Subject: Stator diaphragm for our low-pressure stage

Hello,

We rebuild medium-sized steam turbines and need a new stator diaphragm: the ring of fixed vanes that aims steam at a bladed wheel. We need 24 a year, at about 15,000 euros each.

Steam arrives along the shaft at up to 1.2 bar absolute and 150 C, sometimes wet at part load. The stage drops 0.5 bar. We want at least 20 kg/s, leaving at 15 to 20 degrees from the plane of the wheel at mid-height. Nothing may yield at 1.5 times the pressure load.

The casing opens at a horizontal joint through the shaft's centre line, and the rotor can't be threaded through endways. The casing groove is 1,010 mm in diameter and 66 mm wide. Its downstream shoulder reaches in to 982 mm. Stay within 20 mm beyond that shoulder. The wheel's blades stand between diameters of 540 and 940 mm.

Against the groove's upstream wall, casing and cover each have a lug at either side. The lugs are 28 mm deep along the shaft and start 484 mm from its centre line; their load faces lie 37.5 mm below and above the joint. We supply shims for the cover's lugs. A 16 mm pin stands 18 mm up from the bottom of the groove, centred 32 mm upstream of the shoulder. We must be able to set the height by 1.5 mm either way without taking everything out.

The shaft is 250 mm, with three raised lands of 254 mm, 5 mm wide and 12 mm apart; the middle one is 39 mm upstream of the shoulder. Leave a radial gap of 0.6 mm at most. If the shaft rubs, the seal must give way by 1 mm anywhere round it, and our fitters must be able to renew it on site.

Our hoist limits the whole to 210 kg. We lift with eye bolts to DIN 580.

Regards,
Turbine workshop

## Design

**What 0.5 bar does to a one-metre ring**

Pressure acts from the shaft seal out to the casing shoulder: 0.05 N/mm² × π × (491² − 125.5²) mm² ≈ 35 kN. At 1.5 times that, nothing may yield.

The steam leaves at an estimated 430 m/s. Turning 23 kg/s gives a torque of 23 × 430 × cos 17° × 0.369 m ≈ 3.5 kNm. Over lugs 0.98 m apart that is 3.6 kN, while the weight puts only 0.9 kN on each. One side would lift, so the cover's lugs must hold it down.

From 20 to 150 C the rim grows by 500 × 12e-6 × 130 ≈ 0.8 mm. It must not be gripped at its circumference.

**The choices that shape it**

| Question | Chosen | Rejected, and why |
|---|---|---|
| How to form the passages | Separate vanes welded into slotted bands | Milling from solid: half discs 80 mm thick weigh about 457 kg for a 180 kg product, with throats under 8 mm at the root. Casting: 1.6 mm trailing edges, 194 mm long, and a pattern to pay off over 24 a year |
| Where to weld the vanes | From the backs of the bands | Directly to ring and web: the torch would have to work inside the passages |
| How to part the vane ring | Along a curve between two vanes | A flat cut: each vane covers 59 mm round the ring but the pitch is at most 51 mm, so a flat cut always hits one |
| How to set the height | Screws on the casing's lugs | Fixed pads with shims: the lower half comes out for each correction |
| How to seal the shaft | Sprung segments | Teeth cut in the web: they cannot give way, and renewing them means machining the diaphragm |

**Fifty-eight vanes and their throat**

The passages run from radius 272 to 466 mm, inside the span of the wheel's blades. With 58 vanes the pitch at mid-height is 2π × 369 / 58 = 40 mm. The throat there is about 11.5 mm, so the outlet angle is asin(11.5 / 40) ≈ 17°. The flow area is 58 × 11.5 × 194 mm ≈ 0.129 m². At 0.41 kg/m³ this passes 0.129 × 430 × 0.41 ≈ 23 kg/s.

The section is the same from root to tip, so the vanes can be sawn from drawn bar. The price is an outlet angle that drifts from about 15° at the root to 20° at the tip.

Each band is 8 mm thick. The vane ends stop 4 mm below its back, and weld fills the rest of the slot.

**From web to casing shoulder**

Thrust on the web passes through the vanes into the outer ring. The ring's tongue is 64 mm wide and bears on the casing shoulder, which stops and seals it. The bands reach 8 mm past that face, so a collar on the ring continues behind them. It ends 16 mm past the shoulder.

Ring and web are each welded to their band in a 10 mm deep V on both faces. The average shear at the outer band is 35,000 / (2π × 474 × 20) ≈ 0.6 MPa. The load gathers beside the joint, where I estimate about 70 MPa in the vanes. That is still to be tested.

Six soft pins stand 2 mm out of the inlet face and fill the 66 mm groove. They are dressed at fitting to leave about 0.1 mm of play.

**Hanging it so that it can grow**

Two M10 screws in the lower ring stand on the casing's lugs. Their tips can be set from 35.5 to 39.5 mm below the joint, which is 2 mm either way about the lug face. A short screw locks each one. They are reached from the joint face with the upper half off.

The lug recesses run out through the rim, so each half moves straight up or down past its lugs. A keyway 16 mm wide and 28 mm long takes the bottom pin. It fixes the ring sideways and leaves 6 mm each way along the shaft, so the shoulder alone sets the axial position.

**Closing one half over the other**

Band ends reach up to 60 mm past the joint. Two dowels stand 70 mm proud and enter first. Their 6 mm noses meet 18 mm mouths, so they catch a half that hangs up to 6 mm off. One upper hole is a slot, to forgive the spacing. Between the bands 0.8 mm stays open.

Two keys in the web stop axial slip and obstruct leakage through the joint. Two M10 bolts clamp the rim with about 25 kN each; the upper half's share of the torque pulls with 1.8 kN at most. Their heads lie in flutes below the sealing face.

An M10 eye bolt to DIN 580 is rated at 230 kg. One in the crown lifts the upper half or the closed pair; two in the lower web's joint face lift the lower half.

**A seal that backs away**

Four bronze segments hang by T-heads in a groove of the web. Four long teeth run 0.5 mm off the shaft and three short ones 0.5 mm off its lands. A leaf spring holds each segment inward. A rub pushes it out by 2 mm, until its back meets the groove floor. It moves in a straight line, so its ends give only 2 × cos 45° = 1.4 mm.

**Materials and making at 24 a year**

Ring and web hold more than half the mass, so the price aim puts them in structural steel. Chromium steel forms the passages, where wet steam runs fast.

| Piece | Material | Process, and what it asks |
|---|---|---|
| Half rings, 2 | S355 | Flame-cut strip, rolled and turned; weld bevels, round recess corners |
| Half webs, 2 | S355 | Flame-cut plate, turned; groove open to the bore, round-ended keyways |
| Bands, 2 inner and 2 outer | Stainless 430 | Laser-cut, rolled, slots milled; 0.2 mm of play round each vane |
| Vanes, 58 | Stainless 420 | Sawn from drawn profile, ends milled; one constant section |
| Packing segments, 4 | CuSn12 | Turned as a ring from cast tube, wire-cut apart; tapered teeth |
| Packing springs, 4 | Stainless 301 | Laser-cut, rolled; bent further than they sit |
| Joint keys, 2 | C45 | Milled; round ends |
| Stop plates, 2 | Stainless 304 | Laser-cut from 4 mm sheet, countersunk |
| Crush pins, 6 | S235 | Turned and knurled |
| Dowels, 2 | Stainless 420 | Turned; foot and land ground |

Bought: two M10×60 and four M6×20 screws to ISO 4762, two M4×12 to ISO 10642, and two each of M10×25 and M10×10 to ISO 4026.

**Order of assembly**

1. Set an inner and an outer half band on a fixture, slide in 29 vanes from outside and weld both ends.
2. Stress relieve this cage and machine its backs, edges and ends.
3. Weld in the rough half web and half ring, then stress relieve the half.
4. Finish the joint faces, bolt the halves together, finish-turn them as a pair and part them.
5. Press in the crush pins, then slide segments and springs round into the groove.
6. Fit height and lock screws, dowels and keys to the lower half; screw the stop plates into the upper half.
7. Lower the upper half onto the dowels and tighten the two joint bolts.

**Check against the brief**

| Target | Verdict |
|---|---|
| 24 a year | Not shown: no casting patterns or moulds, but the hours for 1,392 welded vanes a year have to be worked out |
| 15,000 euros | Not costed, which must be done before release; structural steel, drawn vane stock and one band shape for both halves serve it |
| 20 kg/s | To be tested; about 23 by calculation |
| 15 to 20° at mid-height | To be tested; 17° from the throat |
| No yield at 1.5 × load | To be tested |
| Groove, shoulder, lugs, pin | Met: at the ends of the height travel 3 mm stay free round the rim and 1 mm between collar and shoulder and over the pin; the lug recesses are 30 mm deep and start at 481 mm, with 7.5 mm for the cover's shims at the middle setting; 16 mm past the shoulder, of 20 allowed |
| Blade span 540 to 940 mm | Met: 544 to 932 mm |
| Fitted round the rotor | Met: two halves |
| Height ±1.5 mm | Met: ±2 mm, with the upper half off |
| Shaft gap 0.6 mm | 0.5 mm as drawn, with the ring centred on the shaft and the middle short tooth 39 mm upstream of the shoulder; not shown with tolerances, which must keep centring and turning errors within 0.1 mm together |
| Gives way 1 mm | Met: 1.4 mm at the segment ends |
| Seal renewed on site | Met: segments slide out at the joint |
| 150 C | Met for growth: 0.8 mm at the rim, against at least 1 mm free at the collar and over the pin |
| 210 kg, DIN 580 | Met: 180 kg, M10 |

Three weak spots remain. The web halves have no bolts of their own, so leakage at their joint needs a test. The structural steel will rust if the turbine stands wet, and wet steam at part load can wear it where it leaks past. This stays open: we need to know from you how long it runs or stands wet, to decide between a coating and chromium steel. The outlet angle drifts by about 5° from root to tip, which has to be compared with the inlet angles of your wheel's blades before release.

design.py (build123d, millimetres) builds the pieces and their assembly, and ends with product, the parts list, where each made piece names the folder of its shop programs. Its other words: bodies: what moves as one, the first standing still; joins: how the copies of a body hold; joints: a tree, each at 0 in the pose drawn; after: joints that move first; holds_by: the pair that keeps a setting, or hand, or load; flexible: thin and springy; stops: copies that meet at the end of a range; order: each copy with the way it comes from, and how far; show: about six seconds of the product at work; comes_out: pulls right out; bends: pressed aside as the other moves; part_of: the larger machine; yearly: how many are made in a year; spec: the ratings, loads, sizes and flows of such a product; tools: tool points with their payload.

FILE: design.py
"""Split, welded stator diaphragm. It lies on its inlet side; the halves meet at y = 0, the upper half toward +y."""
from math import asin, cos, degrees, radians, sin

from build123d import *


# Vanes
VANES, FIRST_VANE = 58, 13.8  # the first one's angle from the joint
PITCH = 360 / VANES
VANE_ANGLES = [FIRST_VANE + k * PITCH for k in range(VANES)]
LEAN, TAIL_Z = 28, 65  # the trailing edge passes beside the axis, at this height
PROFILE = [(14, 5), (-53, -17), (-63, -70), (-35, -17)]  # corners of tail, back, nose and belly
PROFILE_RADII = (0.8, 44, 4, 70)

# Bands
ROOT_R, TIP_R, BAND_T, BAND_W = 272, 466, 8, 72
INNER_BAND_R = ROOT_R - BAND_T
SLOT_PLAY, FIT_UP, VANE_WELD = 0.2, 0.2, 4
WELD_DEPTH, WELD_BEVEL, BAND_BEVEL = 10, 5, 3  # the V of each main weld, in both faces: its depth, and its width in ring or web and in the band
VANE_END_R = (INNER_BAND_R + VANE_WELD, TIP_R + BAND_T - VANE_WELD)  # the welds fill the slots up to the backs of the bands
SPLIT = [(0, 12), (0, 0), (-42, -16), (-54, -45), (-54, -70)]  # the bands part midway between two vanes
SPLIT_RADII, SPLIT_GAP, SPLIT_ANGLE = (3, 45, 20), 0.8, FIRST_VANE - PITCH / 2
END_RELIEF = 0.4  # the ends that reach past the joint are thinned, to pass the other half
LEAD_FROM, LEAD_L, LEAD_W = (26, 14), 8, 2.5  # the inner band's two tips have a lead-in, from so far past the joint

# Outer ring
RIM_R, RING_H, TONGUE_W, EDGE = 500, 80, 64, 1
RING_BORE_R = TIP_R + BAND_T + FIT_UP
CREST_R, CREST_ROUND, SHOULDER_R = (481, 486), 2, 488  # the shoulder seals on the casing
RECESS_X, RECESS_Y, RECESS_H, RECESS_ROUND = 481, 30, 30, 6  # the casing's lugs carry the lower half here, and hold the upper down
RECESS_W, RECESS_L = 34, 130  # each recess runs out through the rim, so the lugs pass in and out
JACK_X, JACK_Z, JACK_D, JACK_L, LOCK_L, LOCK_SUNK = 489, 15, 10, 25, 10, 0.5  # the lower half's height screws and their lock screws
JACK_PITCH, JACK_TRAVEL = 1.5, 4  # as delivered they are wound back; the height is set in the casing
BOLT_X, BOLT_Z, BOLT_D, BOLT_L, BOLT_PITCH = 488, 45, 10, 60, 1.5  # the joint bolts
BOLT_SEAT, BOLT_ROOM, BOLT_HOLE_D, BOLT_THREAD = 40, 20, 11, 23  # each head lies in a flute of the upper rim
CENTRING_W, CENTRING_L, CENTRING_DEPTH = 16, 28, 16  # a keyway along the shaft, for the casing's 16 bottom pin
MOUTH = 2  # the chamfer of that keyway and of the holes that find the dowels
EYE_D, EYE_DEPTH, EYE_X, EYE_Z = 10, 17.5, 166, 34  # for eye bolts DIN 580 M10, over the centre of mass: one in the upper rim, two in the lower web
CRUSH_R, CRUSH_ANGLES, CRUSH_D, CRUSH_DEPTH, CRUSH_PROUD = 489, (20, 90, 160), 8, 10, 2
CRUSH_GRIP, CRUSH_CHAMFER, CRUSH_LEAD = 0.04, 0.5, 1.5  # the shank is knurled

# Web
BORE_R, FACE_R, LIP_R, WEB_T, SEAM = 136, 242, 256, 50, 1.5  # the joint's edges are chamfered on the outlet side
WEB_R, MID_Z = INNER_BAND_R - FIT_UP, WEB_T / 2
HOOK_R, GROOVE_R, THROAT_W, GROOVE_W = 142, 151, 20, 32  # T-groove
KEY_X, KEY_Z, KEY_L, KEY_W, KEY_H, KEY_SUNK, KEY_ENTRY = 216, 14, 80, 16, 16, 10, 6.5  # the last two: depths of the keyways
KEY_PLAY, KEY_END_PLAY, KEY_CHAMFER = 0.1, 0.5, 1
KEY_SCREW_D, KEY_SCREW_L, KEY_SCREW_SPAN, KEY_HOLE_D, KEY_HEAD_D, KEY_HEAD_DEPTH = 6, 20, 48, 6.6, 11, 7
DOWEL_X, DOWEL_Z, DOWEL_D, DOWEL_SUNK, DOWEL_PROUD = 236, 36, 14, 25, 70  # they enter before the ends of the bands meet
DOWEL_GRIP, DOWEL_PLAY, DOWEL_SLOT = 0.03, 0.1, 16  # r6 in H7 below, free above, where one hole is a slot toward the other
DOWEL_LAND, DOWEL_GUIDE, DOWEL_GUIDE_D, DOWEL_TIP_D = 12, 40, 13.2, 6  # over the joint: a close land, a slow taper that cannot wedge, a nose
DOWEL_CHAMFER, DOWEL_LEAD, DOWEL_ROOM = 0.5, 2, 2  # the foot's lead-in, and the room beyond each end
STOP_X, STOP_REACH, STOP_W, STOP_T, STOP_PLAY = 162, 18, 14, 4, 0.2
STOP_SCREW_D, STOP_SCREW_L, STOP_HOLE_D, STOP_SINK_D = 4, 12, 4.5, 9
KEY_THREAD, STOP_THREAD, TAP_RUNOUT, TAP_DRILL = 14, 10, 3, {4: 3.3, 6: 5, 10: 8.5}

# Labyrinth packing
SEGMENTS, SEGMENT_GAP = 4, 0.5
SEGMENT_ANGLES = [(k + 0.5) * 360 / SEGMENTS for k in range(SEGMENTS)]
SHAFT_D, SHAFT_GAP, BODY_R, BODY_W = 250, 0.5, 133.5, 40
LONG_TOOTH_R = SHAFT_D / 2 + SHAFT_GAP
SHORT_TOOTH_R, TOOTH_ROOT_R = LONG_TOOTH_R + 2, 130
TEETH, TOOTH_PITCH, TOOTH_TIP, TOOTH_BASE = 7, 6, 0.5, 2
TOOTH_ROW = [((k - TEETH // 2) * TOOTH_PITCH, SHORT_TOOTH_R if k % 2 else LONG_TOOTH_R) for k in range(TEETH)]
GIVE = 2  # how far a rub can push a segment out
HEAD_R, HEAD_W, NECK_W = GROOVE_R - GIVE, GROOVE_W - 1, THROAT_W - 0.4
NOTCH_X, NOTCH = HOOK_R - 1, STOP_T + 2 * STOP_PLAY  # the head is cut back for the stop plate
SEAT_R, SEAT_L, SEAT_W, SEAT_ROUND = 141, 82.4, 16.6, 3.5  # the spring's pocket
SPRING_T, SPRING_W, SPRING_SPAN, SPRING_FREE = 0.8, 16, 80, 11  # free, it is bent so many degrees further
SPRING_RISE = GROOVE_R - SEAT_R - SPRING_T
SPRING_R = (SPRING_SPAN**2 / 4 + SPRING_RISE**2) / (2 * SPRING_RISE)
SPRING_ARC = 2 * degrees(asin(SPRING_SPAN / 2 / SPRING_R))

UPPER, LOWER, SIDES = 1, -1, (1, -1)
KEY_SCREW_X = [side * KEY_X + end * KEY_SCREW_SPAN / 2 for side in SIDES for end in SIDES]
STANDING = (Align.CENTER, Align.CENTER, Align.MIN)


def on_joint(half, x, z, depth=0):
    """A place on the joint face of one half, or so deep under it, facing out of the metal."""
    return Plane((x, half * depth, z), x_dir=(1, 0, 0), z_dir=(0, -half, 0)).location


def on_rim(half, z):
    """A place on the crown of one half's rim, facing outward, with its x along the shaft."""
    return Plane((0, half * RIM_R, z), x_dir=(0, 0, 1), z_dir=(0, half, 0)).location


def guide_slot(length, width, depth):
    """The room of a slot along x, under z = 0, with a chamfered mouth."""
    with BuildPart() as slot:
        with BuildSketch():
            SlotOverall(length, width)
        extrude(amount=-depth)
        with BuildSketch(Plane.XY.offset(-MOUTH)):
            SlotOverall(length, width)
        extrude(amount=MOUTH, taper=-45)
    return slot.part


def vane_section(play=0):
    with BuildSketch() as section:
        with BuildLine():
            FilletPolyline(PROFILE, radius=PROFILE_RADII, close=True)
        make_face()
        if play:
            offset(amount=play)
    return section.sketch


def split_section():
    with BuildSketch() as section:
        with BuildLine():
            FilletPolyline(SPLIT, radius=SPLIT_RADII)
        trace(line_width=SPLIT_GAP)
    return section.sketch


def weld_bevels(seam_r, width):
    """What the two main welds take from a piece whose face lies at seam_r; a negative width runs inward."""
    with BuildSketch() as bevels:
        Polygon((seam_r, 0), (seam_r + width, 0), (seam_r, WELD_DEPTH), align=None)
        mirror(about=Plane.XZ.offset(-BAND_W / 2))
    return bevels.sketch


def ring_section():
    """As finished, with the welds flush."""
    with BuildSketch() as section:
        Polygon((RING_BORE_R, 0), (RIM_R, 0), (RIM_R, TONGUE_W), (SHOULDER_R, TONGUE_W), (CREST_R[1], RING_H), (CREST_R[0], RING_H),
                (RING_BORE_R + WELD_BEVEL, BAND_W), (RING_BORE_R, BAND_W), align=None)
        chamfer(section.vertices().group_by(Axis.X)[-1], EDGE)
        fillet(section.vertices().group_by(Axis.Y)[-1], CREST_ROUND)
    return section.sketch


def web_section():
    """As finished, with the welds flush."""
    with BuildSketch() as section:
        Polygon((BORE_R, 0), (WEB_R, 0), (WEB_R, BAND_W), (LIP_R, BAND_W), (FACE_R, WEB_T), (BORE_R, WEB_T), align=None)
        chamfer(section.vertices().group_by(Axis.X)[0], EDGE)
    return section.sketch


def band_section(bore_r):
    """The back, which is bevelled, is the side away from the steam."""
    with BuildSketch() as section:
        with Locations((bore_r, 0)):
            Rectangle(BAND_T, BAND_W, align=Align.MIN)
        add(weld_bevels(bore_r + BAND_T, -BAND_BEVEL) if bore_r == TIP_R else weld_bevels(bore_r, BAND_BEVEL), mode=Mode.SUBTRACT)
    return section.sketch


def tip_relief():
    """The room that the inner band's ends leave for the other half's web."""
    x = INNER_BAND_R + END_RELIEF
    right, left = ([(side * x, 0), (side * x, -start), (side * (x + LEAD_W), -start - LEAD_L), (side * (x + LEAD_W), -BAND_W)] for side, start in zip(SIDES, LEAD_FROM))
    with BuildSketch() as relief:
        Polygon(*left, *reversed(right), align=None)
    return relief.sketch


def groove_section():
    with BuildSketch() as section:
        with Locations((HOOK_R, MID_Z)):
            Rectangle(GROOVE_R - HOOK_R, GROOVE_W, align=(Align.MIN, Align.CENTER))
            Rectangle(HOOK_R - BORE_R + EDGE, THROAT_W, align=(Align.MAX, Align.CENTER))
    return section.sketch


def stop_outline():
    with BuildSketch() as outline:
        Circle(STOP_W / 2)
        Rectangle(STOP_REACH, STOP_W, align=(Align.MAX, Align.CENTER))
    return outline.sketch


def make_vane():
    """One section from end to end. The origin is the root of the trailing edge."""
    with BuildPart() as vane:
        with BuildSketch(Plane.YZ.offset(-ROOT_R)):
            add(vane_section())
        extrude(amount=RIM_R)
        with Locations((-ROOT_R, LEAN, 0)):
            Cylinder(VANE_END_R[1], 2 * BAND_W, mode=Mode.INTERSECT)
            Cylinder(VANE_END_R[0], 2 * BAND_W, mode=Mode.SUBTRACT)
    return vane.part


def half_band(bore_r):
    """Half of a hoop that is parted between two vanes at each side, with a slot for each vane."""
    across = Plane.YZ.shift_origin((0, -LEAN, TAIL_Z)).offset(bore_r + BAND_T)
    slot, kerf = (extrude(across * section, dir=(-1, 0, 0), amount=3 * BAND_T) for section in (vane_section(SLOT_PLAY), split_section()))
    with BuildPart() as hoop:
        with BuildSketch(Plane.XZ):
            add(band_section(bore_r))
        revolve(axis=Axis.Z)
        with PolarLocations(0, 2, SPLIT_ANGLE):
            add(kerf, mode=Mode.SUBTRACT)
    with BuildPart() as band:
        add(hoop.solids().sort_by(Axis.Y)[-1])
        with PolarLocations(0, VANES // 2, FIRST_VANE, 180):
            add(slot, mode=Mode.SUBTRACT)
    return band.part


def make_outer_band():
    blank = half_band(TIP_R)
    with BuildPart() as band:
        add(blank)
        with BuildSketch():
            Rectangle(2 * RIM_R, RIM_R, align=(Align.CENTER, Align.MAX))
            Circle(TIP_R + BAND_T - END_RELIEF, mode=Mode.SUBTRACT)
        extrude(amount=BAND_W, mode=Mode.SUBTRACT)
    return band.part


def make_inner_band():
    blank = half_band(INNER_BAND_R)
    with BuildPart() as band:
        add(blank)
        extrude(tip_relief(), amount=BAND_W, dir=(0, 0, 1), mode=Mode.SUBTRACT)
    return band.part


def half_ring(half):
    with BuildPart() as ring:
        with BuildSketch(Plane.XZ):
            add(ring_section())
            add(weld_bevels(RING_BORE_R, WELD_BEVEL), mode=Mode.SUBTRACT)
        revolve(axis=Axis((0, 0, 0), (0, 0, half)), revolution_arc=180)
        with BuildSketch():
            with Locations([(side * (RECESS_X + RECESS_W / 2), half * (RECESS_Y + RECESS_L / 2)) for side in SIDES]):
                RectangleRounded(RECESS_W, RECESS_L, RECESS_ROUND)
        extrude(amount=RECESS_H, mode=Mode.SUBTRACT)
        with Locations([Rot(0, 0, half * angle) * Pos(CRUSH_R, 0, 0) for angle in CRUSH_ANGLES]):
            Cylinder(CRUSH_D / 2, CRUSH_DEPTH, align=STANDING, mode=Mode.SUBTRACT)
    return ring.part


def make_upper_ring():
    with BuildPart() as ring:
        add(half_ring(UPPER))
        with BuildSketch(Plane.XZ.offset(-BOLT_SEAT)):
            with Locations([(side * (BOLT_X + BOLT_ROOM / 2), BOLT_Z) for side in SIDES]):
                SlotCenterToCenter(BOLT_ROOM, BOLT_ROOM)
        extrude(amount=-RECESS_L, mode=Mode.SUBTRACT)
        with Locations([on_joint(UPPER, side * BOLT_X, BOLT_Z) for side in SIDES]):
            Hole(BOLT_HOLE_D / 2, BOLT_SEAT)
        with Locations(on_rim(UPPER, EYE_Z)):
            Hole(EYE_D / 2, EYE_DEPTH)
            Hole(TAP_DRILL[EYE_D] / 2, EYE_DEPTH + TAP_RUNOUT)
    return ring.part


def make_lower_ring():
    keyway = guide_slot(CENTRING_L, CENTRING_W, CENTRING_DEPTH)
    with BuildPart() as ring:
        add(half_ring(LOWER))
        with Locations([on_joint(LOWER, side * JACK_X, JACK_Z) for side in SIDES]):
            Hole(JACK_D / 2, RECESS_Y + RECESS_ROUND)
        with Locations([on_joint(LOWER, side * BOLT_X, BOLT_Z) for side in SIDES]):
            Hole(BOLT_D / 2, BOLT_THREAD)
            Hole(TAP_DRILL[BOLT_D] / 2, BOLT_THREAD + TAP_RUNOUT)
        with Locations(on_rim(LOWER, TONGUE_W / 2)):
            add(keyway, mode=Mode.SUBTRACT)
    return ring.part


def half_web(half, keyway_depth):
    with BuildPart() as web:
        with BuildSketch(Plane.XZ):
            add(web_section())
            add([groove_section(), weld_bevels(WEB_R, -WELD_BEVEL)], mode=Mode.SUBTRACT)
        revolve(axis=Axis((0, 0, 0), (0, 0, half)), revolution_arc=180)
        joint_edges = web.edges().filter_by(GeomType.LINE).filter_by_position(Axis.Z, WEB_T, BAND_W)
        chamfer(joint_edges.filter_by(lambda edge: abs(edge.center().X) < LIP_R), SEAM)
        with BuildSketch(Plane.XZ):
            with Locations([(side * KEY_X, KEY_Z) for side in SIDES]):
                SlotOverall(KEY_L, KEY_W)
        extrude(amount=keyway_depth, dir=(0, half, 0), mode=Mode.SUBTRACT)
    return web.part


def make_upper_web():
    slot = guide_slot(DOWEL_SLOT, DOWEL_D, DOWEL_PROUD + DOWEL_ROOM)
    with BuildPart() as web:
        add(half_web(UPPER, KEY_ENTRY))
        with BuildSketch(Plane.XZ):
            with Locations((0, MID_Z)):
                SlotCenterToCenter(2 * STOP_X, STOP_W + 2 * STOP_PLAY)
        extrude(amount=-STOP_T - STOP_PLAY, mode=Mode.SUBTRACT)
        with Locations([on_joint(UPPER, side * STOP_X, MID_Z, STOP_T + STOP_PLAY) for side in SIDES]):
            Hole(STOP_SCREW_D / 2, STOP_THREAD)
            Hole(TAP_DRILL[STOP_SCREW_D] / 2, STOP_THREAD + TAP_RUNOUT)
        with Locations(on_joint(UPPER, -DOWEL_X, DOWEL_Z)):
            CounterSinkHole(DOWEL_D / 2, DOWEL_D / 2 + MOUTH, DOWEL_PROUD + DOWEL_ROOM, counter_sink_angle=90)
        with Locations(on_joint(UPPER, DOWEL_X, DOWEL_Z)):
            add(slot, mode=Mode.SUBTRACT)
    return web.part


def make_lower_web():
    with BuildPart() as web:
        add(half_web(LOWER, KEY_SUNK))
        with Locations([on_joint(LOWER, x, KEY_Z, KEY_SUNK) for x in KEY_SCREW_X]):
            Hole(KEY_SCREW_D / 2, KEY_THREAD)
            Hole(TAP_DRILL[KEY_SCREW_D] / 2, KEY_THREAD + TAP_RUNOUT)
        with Locations([on_joint(LOWER, side * EYE_X, EYE_Z) for side in SIDES]):
            Hole(EYE_D / 2, EYE_DEPTH)
            Hole(TAP_DRILL[EYE_D] / 2, EYE_DEPTH + TAP_RUNOUT)
        with Locations([on_joint(LOWER, side * DOWEL_X, DOWEL_Z) for side in SIDES]):
            Hole(DOWEL_D / 2, DOWEL_SUNK + DOWEL_ROOM)
    return web.part


def make_packing_segment():
    with BuildPart() as segment:
        with BuildSketch(Plane.XZ):
            for inner, outer, width in ((TOOTH_ROOT_R, BODY_R, BODY_W), (BODY_R, HOOK_R, NECK_W), (HOOK_R, HEAD_R, HEAD_W)):
                with Locations((inner, 0)):
                    Rectangle(outer - inner, width, align=(Align.MIN, Align.CENTER))
            for z, tip_r in TOOTH_ROW:
                Polygon((TOOTH_ROOT_R, z - TOOTH_BASE / 2), (TOOTH_ROOT_R, z + TOOTH_BASE / 2),
                        (tip_r, z + TOOTH_TIP / 2), (tip_r, z - TOOTH_TIP / 2), align=None)
        revolve(axis=Axis.Z, revolution_arc=360 / SEGMENTS)
        with BuildSketch():
            with PolarLocations(NOTCH_X, SEGMENTS):
                Rectangle(2 * BODY_W, SEGMENT_GAP)
                Rectangle(BODY_W, 2 * NOTCH, align=(Align.MIN, Align.CENTER))
        extrude(amount=BODY_W, both=True, mode=Mode.SUBTRACT)
        with BuildSketch(Plane.YZ.rotated((0, 0, SEGMENT_ANGLES[0])).offset(SEAT_R)):
            RectangleRounded(SEAT_L, SEAT_W, SEAT_ROUND)
        extrude(amount=GROOVE_R - SEAT_R, mode=Mode.SUBTRACT)
    return segment.part


def make_packing_spring():
    """An arch that stands with both ends on z = 0."""
    drop = SPRING_R - SPRING_RISE
    with BuildPart() as spring:
        with BuildSketch(Plane.XZ):
            with Locations((0, -drop)):
                Circle(SPRING_R + SPRING_T)
                Circle(SPRING_R, mode=Mode.SUBTRACT)
                Polygon((0, 0), (SPRING_SPAN, 2 * drop), (-SPRING_SPAN, 2 * drop), align=None, mode=Mode.INTERSECT)
        extrude(amount=SPRING_W / 2, both=True)
        fillet(spring.edges().sort_by(SortBy.LENGTH)[:4], SEAT_ROUND)
    return spring.part


def make_joint_key():
    with BuildPart() as key:
        with BuildSketch():
            SlotOverall(KEY_L - KEY_END_PLAY, KEY_W - KEY_PLAY)
        extrude(amount=KEY_H)
        chamfer(key.edges().group_by(Axis.Z)[-1], KEY_CHAMFER)
        with Locations([(end * KEY_SCREW_SPAN / 2, 0, KEY_H) for end in SIDES]):
            CounterBoreHole(KEY_HOLE_D / 2, KEY_HEAD_D / 2, KEY_HEAD_DEPTH)
    return key.part


def make_stop_plate():
    with BuildPart() as plate:
        extrude(stop_outline(), amount=STOP_T)
        with Locations((0, 0, STOP_T)):
            CounterSinkHole(STOP_HOLE_D / 2, STOP_SINK_D / 2, counter_sink_angle=90)
    return plate.part


def make_crush_pin():
    r, top = (CRUSH_D + CRUSH_GRIP) / 2, CRUSH_DEPTH + CRUSH_PROUD
    with BuildPart() as pin:
        with BuildSketch(Plane.XZ):
            Polygon((0, 0), (r - CRUSH_CHAMFER, 0), (r, CRUSH_CHAMFER), (r, top - CRUSH_LEAD), (r - CRUSH_CHAMFER, top), (0, top), align=None)
        revolve(axis=Axis.Z)
    return pin.part


def make_dowel():
    """The origin lies in the joint face."""
    foot, land = (DOWEL_D + DOWEL_GRIP) / 2, (DOWEL_D - DOWEL_PLAY) / 2
    with BuildPart() as dowel:
        with BuildSketch(Plane.XZ):
            Polygon((0, -DOWEL_SUNK), (foot - DOWEL_CHAMFER, -DOWEL_SUNK), (foot, DOWEL_LEAD - DOWEL_SUNK), (foot, 0), (land, 0), (land, DOWEL_LAND),
                    (DOWEL_GUIDE_D / 2, DOWEL_GUIDE), (DOWEL_TIP_D / 2, DOWEL_PROUD), (0, DOWEL_PROUD), align=None)
        revolve(axis=Axis.Z)
    return dowel.part


def socket_screw(outline, key, socket_depth):
    """A standard screw from its outline (radius, z), with a hexagon socket in its top."""
    top, tip = outline[0][1], outline[-1][1]
    with BuildPart() as screw:
        with BuildSketch(Plane.XZ):
            Polygon((0, top), *outline, (0, tip), align=None)
        revolve(axis=Axis.Z)
        with BuildSketch(Plane.XY.offset(top)):
            RegularPolygon(key / 2, 6, major_radius=False)
        extrude(amount=-socket_depth, mode=Mode.SUBTRACT)
    return screw.part


def make_joint_bolt():
    return socket_screw([(8, 10), (8, 0), (BOLT_D / 2, 0), (BOLT_D / 2, -BOLT_L)], 8, 5.5)  # ISO 4762


def make_key_screw():
    return socket_screw([(5, 6), (5, 0), (KEY_SCREW_D / 2, 0), (KEY_SCREW_D / 2, -KEY_SCREW_L)], 5, 3.3)  # ISO 4762


def make_stop_screw():
    return socket_screw([(4.48, 0), (STOP_SCREW_D / 2, -2.48), (STOP_SCREW_D / 2, -STOP_SCREW_L)], 2.5, 1.5)  # ISO 10642


def make_height_screw():
    return socket_screw([(JACK_D / 2, 0), (JACK_D / 2, -JACK_L)], 5, 6)  # ISO 4026


def make_lock_screw():
    return socket_screw([(JACK_D / 2, 0), (JACK_D / 2, -LOCK_L)], 5, 4)  # ISO 4026


if __name__ == "__main__":
    vane, outer_band, inner_band = make_vane(), make_outer_band(), make_inner_band()
    segment, spring, key, plate, pin = make_packing_segment(), make_packing_spring(), make_joint_key(), make_stop_plate(), make_crush_pin()
    dowel, key_screw, stop_screw = make_dowel(), make_key_screw(), make_stop_screw()
    bolt, height_screw, lock_screw = make_joint_bolt(), make_height_screw(), make_lock_screw()
    inlet = Pos(0, 0, CRUSH_PROUD)  # it stands on its crush pins
    jacks = [inlet * on_joint(LOWER, side * JACK_X, JACK_Z, LOCK_SUNK) for side in SIDES]
    stops = [inlet * on_joint(UPPER, side * STOP_X, MID_Z, STOP_T + STOP_PLAY) * Rot(0, 0, 90 - 90 * side) for side in SIDES]
    assembly = Compound(children=[
        inlet * make_lower_ring(),  # Lower ring-1
        inlet * make_upper_ring(),  # Upper ring-1
        inlet * make_lower_web(),  # Lower web-1
        inlet * make_upper_web(),  # Upper web-1
        *[inlet * Rot(0, 0, turn) * outer_band for turn in (0, 180)],  # Outer band
        *[inlet * Rot(0, 0, turn) * inner_band for turn in (0, 180)],  # Inner band
        *[inlet * Rot(0, 0, angle) * Pos(ROOT_R, -LEAN, TAIL_Z) * vane for angle in VANE_ANGLES],  # Vane
        *[inlet * Rot(0, 0, angle - SEGMENT_ANGLES[0]) * Pos(0, 0, MID_Z) * segment for angle in SEGMENT_ANGLES],  # Packing segment
        *[inlet * Rot(0, 0, angle) * Pos(SEAT_R, 0, MID_Z) * Plane.YZ.location * spring for angle in SEGMENT_ANGLES],  # Packing spring
        *[inlet * on_joint(LOWER, side * KEY_X, KEY_Z, KEY_SUNK) * key for side in SIDES],  # Joint key
        *[inlet * on_joint(LOWER, x, KEY_Z, KEY_SUNK - KEY_H + KEY_HEAD_DEPTH) * key_screw for x in KEY_SCREW_X],  # Key screw
        *[place * plate for place in stops],  # Stop plate
        *[place * Pos(0, 0, STOP_T) * stop_screw for place in stops],  # Stop screw
        *[inlet * on_joint(LOWER, side * DOWEL_X, DOWEL_Z) * dowel for side in SIDES],  # Dowel
        *[inlet * on_joint(LOWER, side * BOLT_X, BOLT_Z, -BOLT_SEAT) * bolt for side in SIDES],  # Joint bolt
        *[place * Pos(0, 0, -LOCK_L) * height_screw for place in jacks],  # Height screw
        *[place * lock_screw for place in jacks],  # Lock screw
        *[Rot(0, 0, turn + angle) * Pos(CRUSH_R, 0, 0) * pin for turn in (0, 180) for angle in CRUSH_ANGLES],  # Crush pin
    ])


def copies(name, count, half=UPPER):
    """So many copies of a piece. Where both halves have them, the lower half has the later ones."""
    return [f"{name}-{k + 1 + count * (half == LOWER)}" for k in range(count)]


def outward(angle):
    return [cos(radians(angle)), sin(radians(angle)), 0]


def weldment(half):
    """Ring, web, outer band, inner band and vanes of one half."""
    name = "Upper" if half == UPPER else "Lower"
    return [f"{name} ring-1", f"{name} web-1", *copies("Outer band", 1, half), *copies("Inner band", 1, half), *copies("Vane", VANES // 2, half)]


def joins(half):
    ring, web, outer, inner, *vanes = weldment(half)
    return [*[[vane, band, "weld"] for vane in vanes for band in (outer, inner)],  # TIG, round each end; no bead is drawn
            [outer, ring, "weld"], [inner, web, "weld"],  # MAG, filling the V in both faces; the Vs are drawn empty
            *[[pin, ring, "press"] for pin in copies("Crush pin", 3, half)]]


def build_steps(half):
    ring, web, outer, inner, *vanes = weldment(half)
    start = 0 if half == UPPER else 180
    steps = [{"put": [outer, inner]},  # on a fixture; with its vanes this cage is welded, relieved and turned before web and ring go on
             *[{"put": [vane], "from": outward(start + angle), "travel": 230} for vane, angle in zip(vanes, VANE_ANGLES)],
             {"put": [web], "from": [0, 0, 1], "travel": 90},
             {"put": [ring], "from": [0, 0, 1], "travel": 90},  # still rough: the half is then welded, relieved and finished
             {"put": copies("Crush pin", 3, half), "from": [0, 0, -1], "travel": 20}]
    for segment, spring, angle, turn in zip(copies("Packing segment", 2, half), copies("Packing spring", 2, half), SEGMENT_ANGLES, (-95, 95)):
        steps += [{"group": segment.lower(), "steps": [{"put": [segment]}, {"put": [spring], "from": outward(start + angle), "travel": 20}]},
                  {"put": ["@" + segment.lower()], "turn": {"at": [0, 0, 0], "axis": [0, 0, 1], "angle": turn}, "from": [0, 0, 1], "travel": 90}]
    return steps


ENDS = list(enumerate(SIDES, 1))
SEALS = [(n, angle, "Upper" if angle < 180 else "Lower") for n, angle in enumerate(SEGMENT_ANGLES, 1)]
LIFT = 200  # the upper half is then clear of the shaft
UNBOLTED = {f"bolt {n}": 360 * (LIFT + BOLT_L) / BOLT_PITCH for n, _ in ENDS}  # off their threads, and drawn clear of the lifted half
THRUST = 35000  # N, from 0.5 bar across the stage

product = {
    "name": "Stator diaphragm",
    "yearly": 24,
    "part_of": "steam turbine",
    "pieces": {
        "Lower ring": {"folder": "lower_ring", "material": "structural steel S355", "finish": "steel"},
        "Upper ring": {"folder": "upper_ring", "material": "structural steel S355", "finish": "steel"},
        "Lower web": {"folder": "lower_web", "material": "structural steel S355", "finish": "steel"},
        "Upper web": {"folder": "upper_web", "material": "structural steel S355", "finish": "steel"},
        "Outer band": {"folder": "outer_band", "material": "stainless steel 430", "finish": "stainless steel"},
        "Inner band": {"folder": "inner_band", "material": "stainless steel 430", "finish": "stainless steel"},
        "Vane": {"folder": "vane", "material": "stainless steel 420", "finish": "stainless steel"},
        "Packing segment": {"folder": "packing_segment", "material": "bronze CuSn12", "finish": "bronze"},
        "Packing spring": {"folder": "packing_spring", "material": "stainless spring steel 301", "finish": "stainless steel", "flexible": True},
        "Joint key": {"folder": "joint_key", "material": "steel C45", "finish": "steel"},
        "Stop plate": {"folder": "stop_plate", "material": "stainless steel 304", "finish": "stainless steel"},
        "Crush pin": {"folder": "crush_pin", "material": "mild steel S235", "finish": "steel"},
        "Dowel": {"folder": "dowel", "material": "stainless steel 420", "finish": "ground steel"},
        "Joint bolt": {"bought": f"ISO4762 M{BOLT_D}x{BOLT_L}"},
        "Key screw": {"bought": f"ISO4762 M{KEY_SCREW_D}x{KEY_SCREW_L}"},
        "Stop screw": {"bought": f"ISO10642 M{STOP_SCREW_D}x{STOP_SCREW_L}"},
        "Height screw": {"bought": f"ISO4026 M{JACK_D}x{JACK_L}"},
        "Lock screw": {"bought": f"ISO4026 M{JACK_D}x{LOCK_L}"},
    },
    "bodies": {
        "Lower half": weldment(LOWER),
        "Upper half": [*weldment(UPPER), *copies("Crush pin", 3), *copies("Stop plate", 2), *copies("Stop screw", 2)],
        **{f"Bolt {n}": [f"Joint bolt-{n}"] for n, _ in ENDS},
        **{f"Jack {n}": [f"Height screw-{n}"] for n, _ in ENDS},
        **{f"Seal {n}": [f"Packing segment-{n}", f"Packing spring-{n}"] for n, _, _ in SEALS},
    },
    "joins": [*joins(UPPER), *joins(LOWER), *[[dowel, "Lower web-1", "press"] for dowel in copies("Dowel", 2)]],
    "joints": [
        # the upper half is unbolted and lifted off its keys and dowels to lay in the rotor
        {"name": "open", "type": "slide", "on": "Lower half", "moves": "Upper half", "at": [0, 0, MID_Z], "axis": [0, 1, 0], "range": [0, LIFT],
         "after": UNBOLTED, "comes_out": True},
        *[{"name": f"bolt {n}", "type": "screw", "on": "Lower half", "moves": f"Bolt {n}", "at": [side * BOLT_X, 0, CRUSH_PROUD + BOLT_Z],
           "axis": [0, 1, 0], "pitch": BOLT_PITCH, "range": [0, UNBOLTED[f"bolt {n}"]], "comes_out": True} for n, side in ENDS],
        *[{"name": f"give {n}", "type": "slide", "on": f"{half} half", "moves": f"Seal {n}", "axis": outward(angle), "range": [0, GIVE],
           "at": [HOOK_R * v for v in outward(angle)[:2]] + [CRUSH_PROUD + MID_Z]} for n, angle, half in SEALS],
        # a height screw bears on a lug of the casing, and has no stop of its own
        *[{"name": f"height {n}", "type": "screw", "on": "Lower half", "moves": f"Jack {n}", "at": [side * JACK_X, 0, CRUSH_PROUD + JACK_Z],
           "axis": [0, -1, 0], "pitch": JACK_PITCH, "range": [0, 360 * JACK_TRAVEL / JACK_PITCH], "after": {**UNBOLTED, "open": LIFT},
           "holds_by": [f"Lock screw-{n}", f"Height screw-{n}"]} for n, side in ENDS],
    ],
    "stops": [{"joint": f"give {n}", "at": at, "between": [f"Packing segment-{n}", f"{half} web-1"]} for n, _, half in SEALS for at in (0, GIVE)],
    "bends": [[f"Packing spring-{n}", f"{half} web-1"] for n, _, half in SEALS],
    "order": [
        *build_steps(LOWER),
        {"put": copies("Height screw", 2), "from": [0, 1, 0], "travel": 50},
        {"put": copies("Lock screw", 2), "from": [0, 1, 0], "travel": 20},
        {"put": copies("Dowel", 2), "from": [0, 1, 0], "travel": 40},
        {"put": copies("Joint key", 2), "from": [0, 1, 0], "travel": 30},
        {"put": copies("Key screw", 4), "from": [0, 1, 0], "travel": 40},
        {"group": "upper", "steps": [*build_steps(UPPER),
                                     {"put": copies("Stop plate", 2), "from": [0, -1, 0], "travel": 20},
                                     {"put": copies("Stop screw", 2), "from": [0, -1, 0], "travel": 20}]},
        {"put": ["@upper"], "from": [0, 1, 0], "travel": 150},
        {"put": copies("Joint bolt", 2), "from": [0, 1, 0], "travel": 180},
    ],
    "show": [
        {"move": UNBOLTED, "seconds": 1},
        {"move": {"open": LIFT}, "seconds": 1.5},
        {"move": {f"give {n}": GIVE for n, _, _ in SEALS}, "seconds": 0.5},
        {"move": {f"give {n}": 0 for n, _, _ in SEALS}, "seconds": 0.5},
        {"move": {"open": 0}, "seconds": 1.5},
        {"move": dict.fromkeys(UNBOLTED, 0), "seconds": 1},
    ],
    "spec": {
        "size": [2 * RIM_R, 2 * RIM_R, RING_H + CRUSH_PROUD],
        "grams": 180000,
        "mates": [["Lower ring-1", "casing groove"], ["Upper ring-1", "casing groove"], ["Upper ring-1", "M10"], ["Lower web-1", "M10"],
                  ["Packing segment-1", "rotor seal lands"]],
        "swap": {"pull": [0, 1, 0], "grip": "Upper ring-1", "release": "bolt 1", "live": False, "tools": True},
        "flows": [{"of": "steam", "bar": 0.5, "in": [0, 370, 8], "out": [0, 370, BAND_W], "bore": 7}],
        # three quarters of the thrust act on vanes and rings; here all of it is put on the webs, the worse case
        "loads": [{"on": web, "newtons": THRUST / 2, "way": [0, 0, 1]} for web in ("Upper web-1", "Lower web-1")],
    },
}
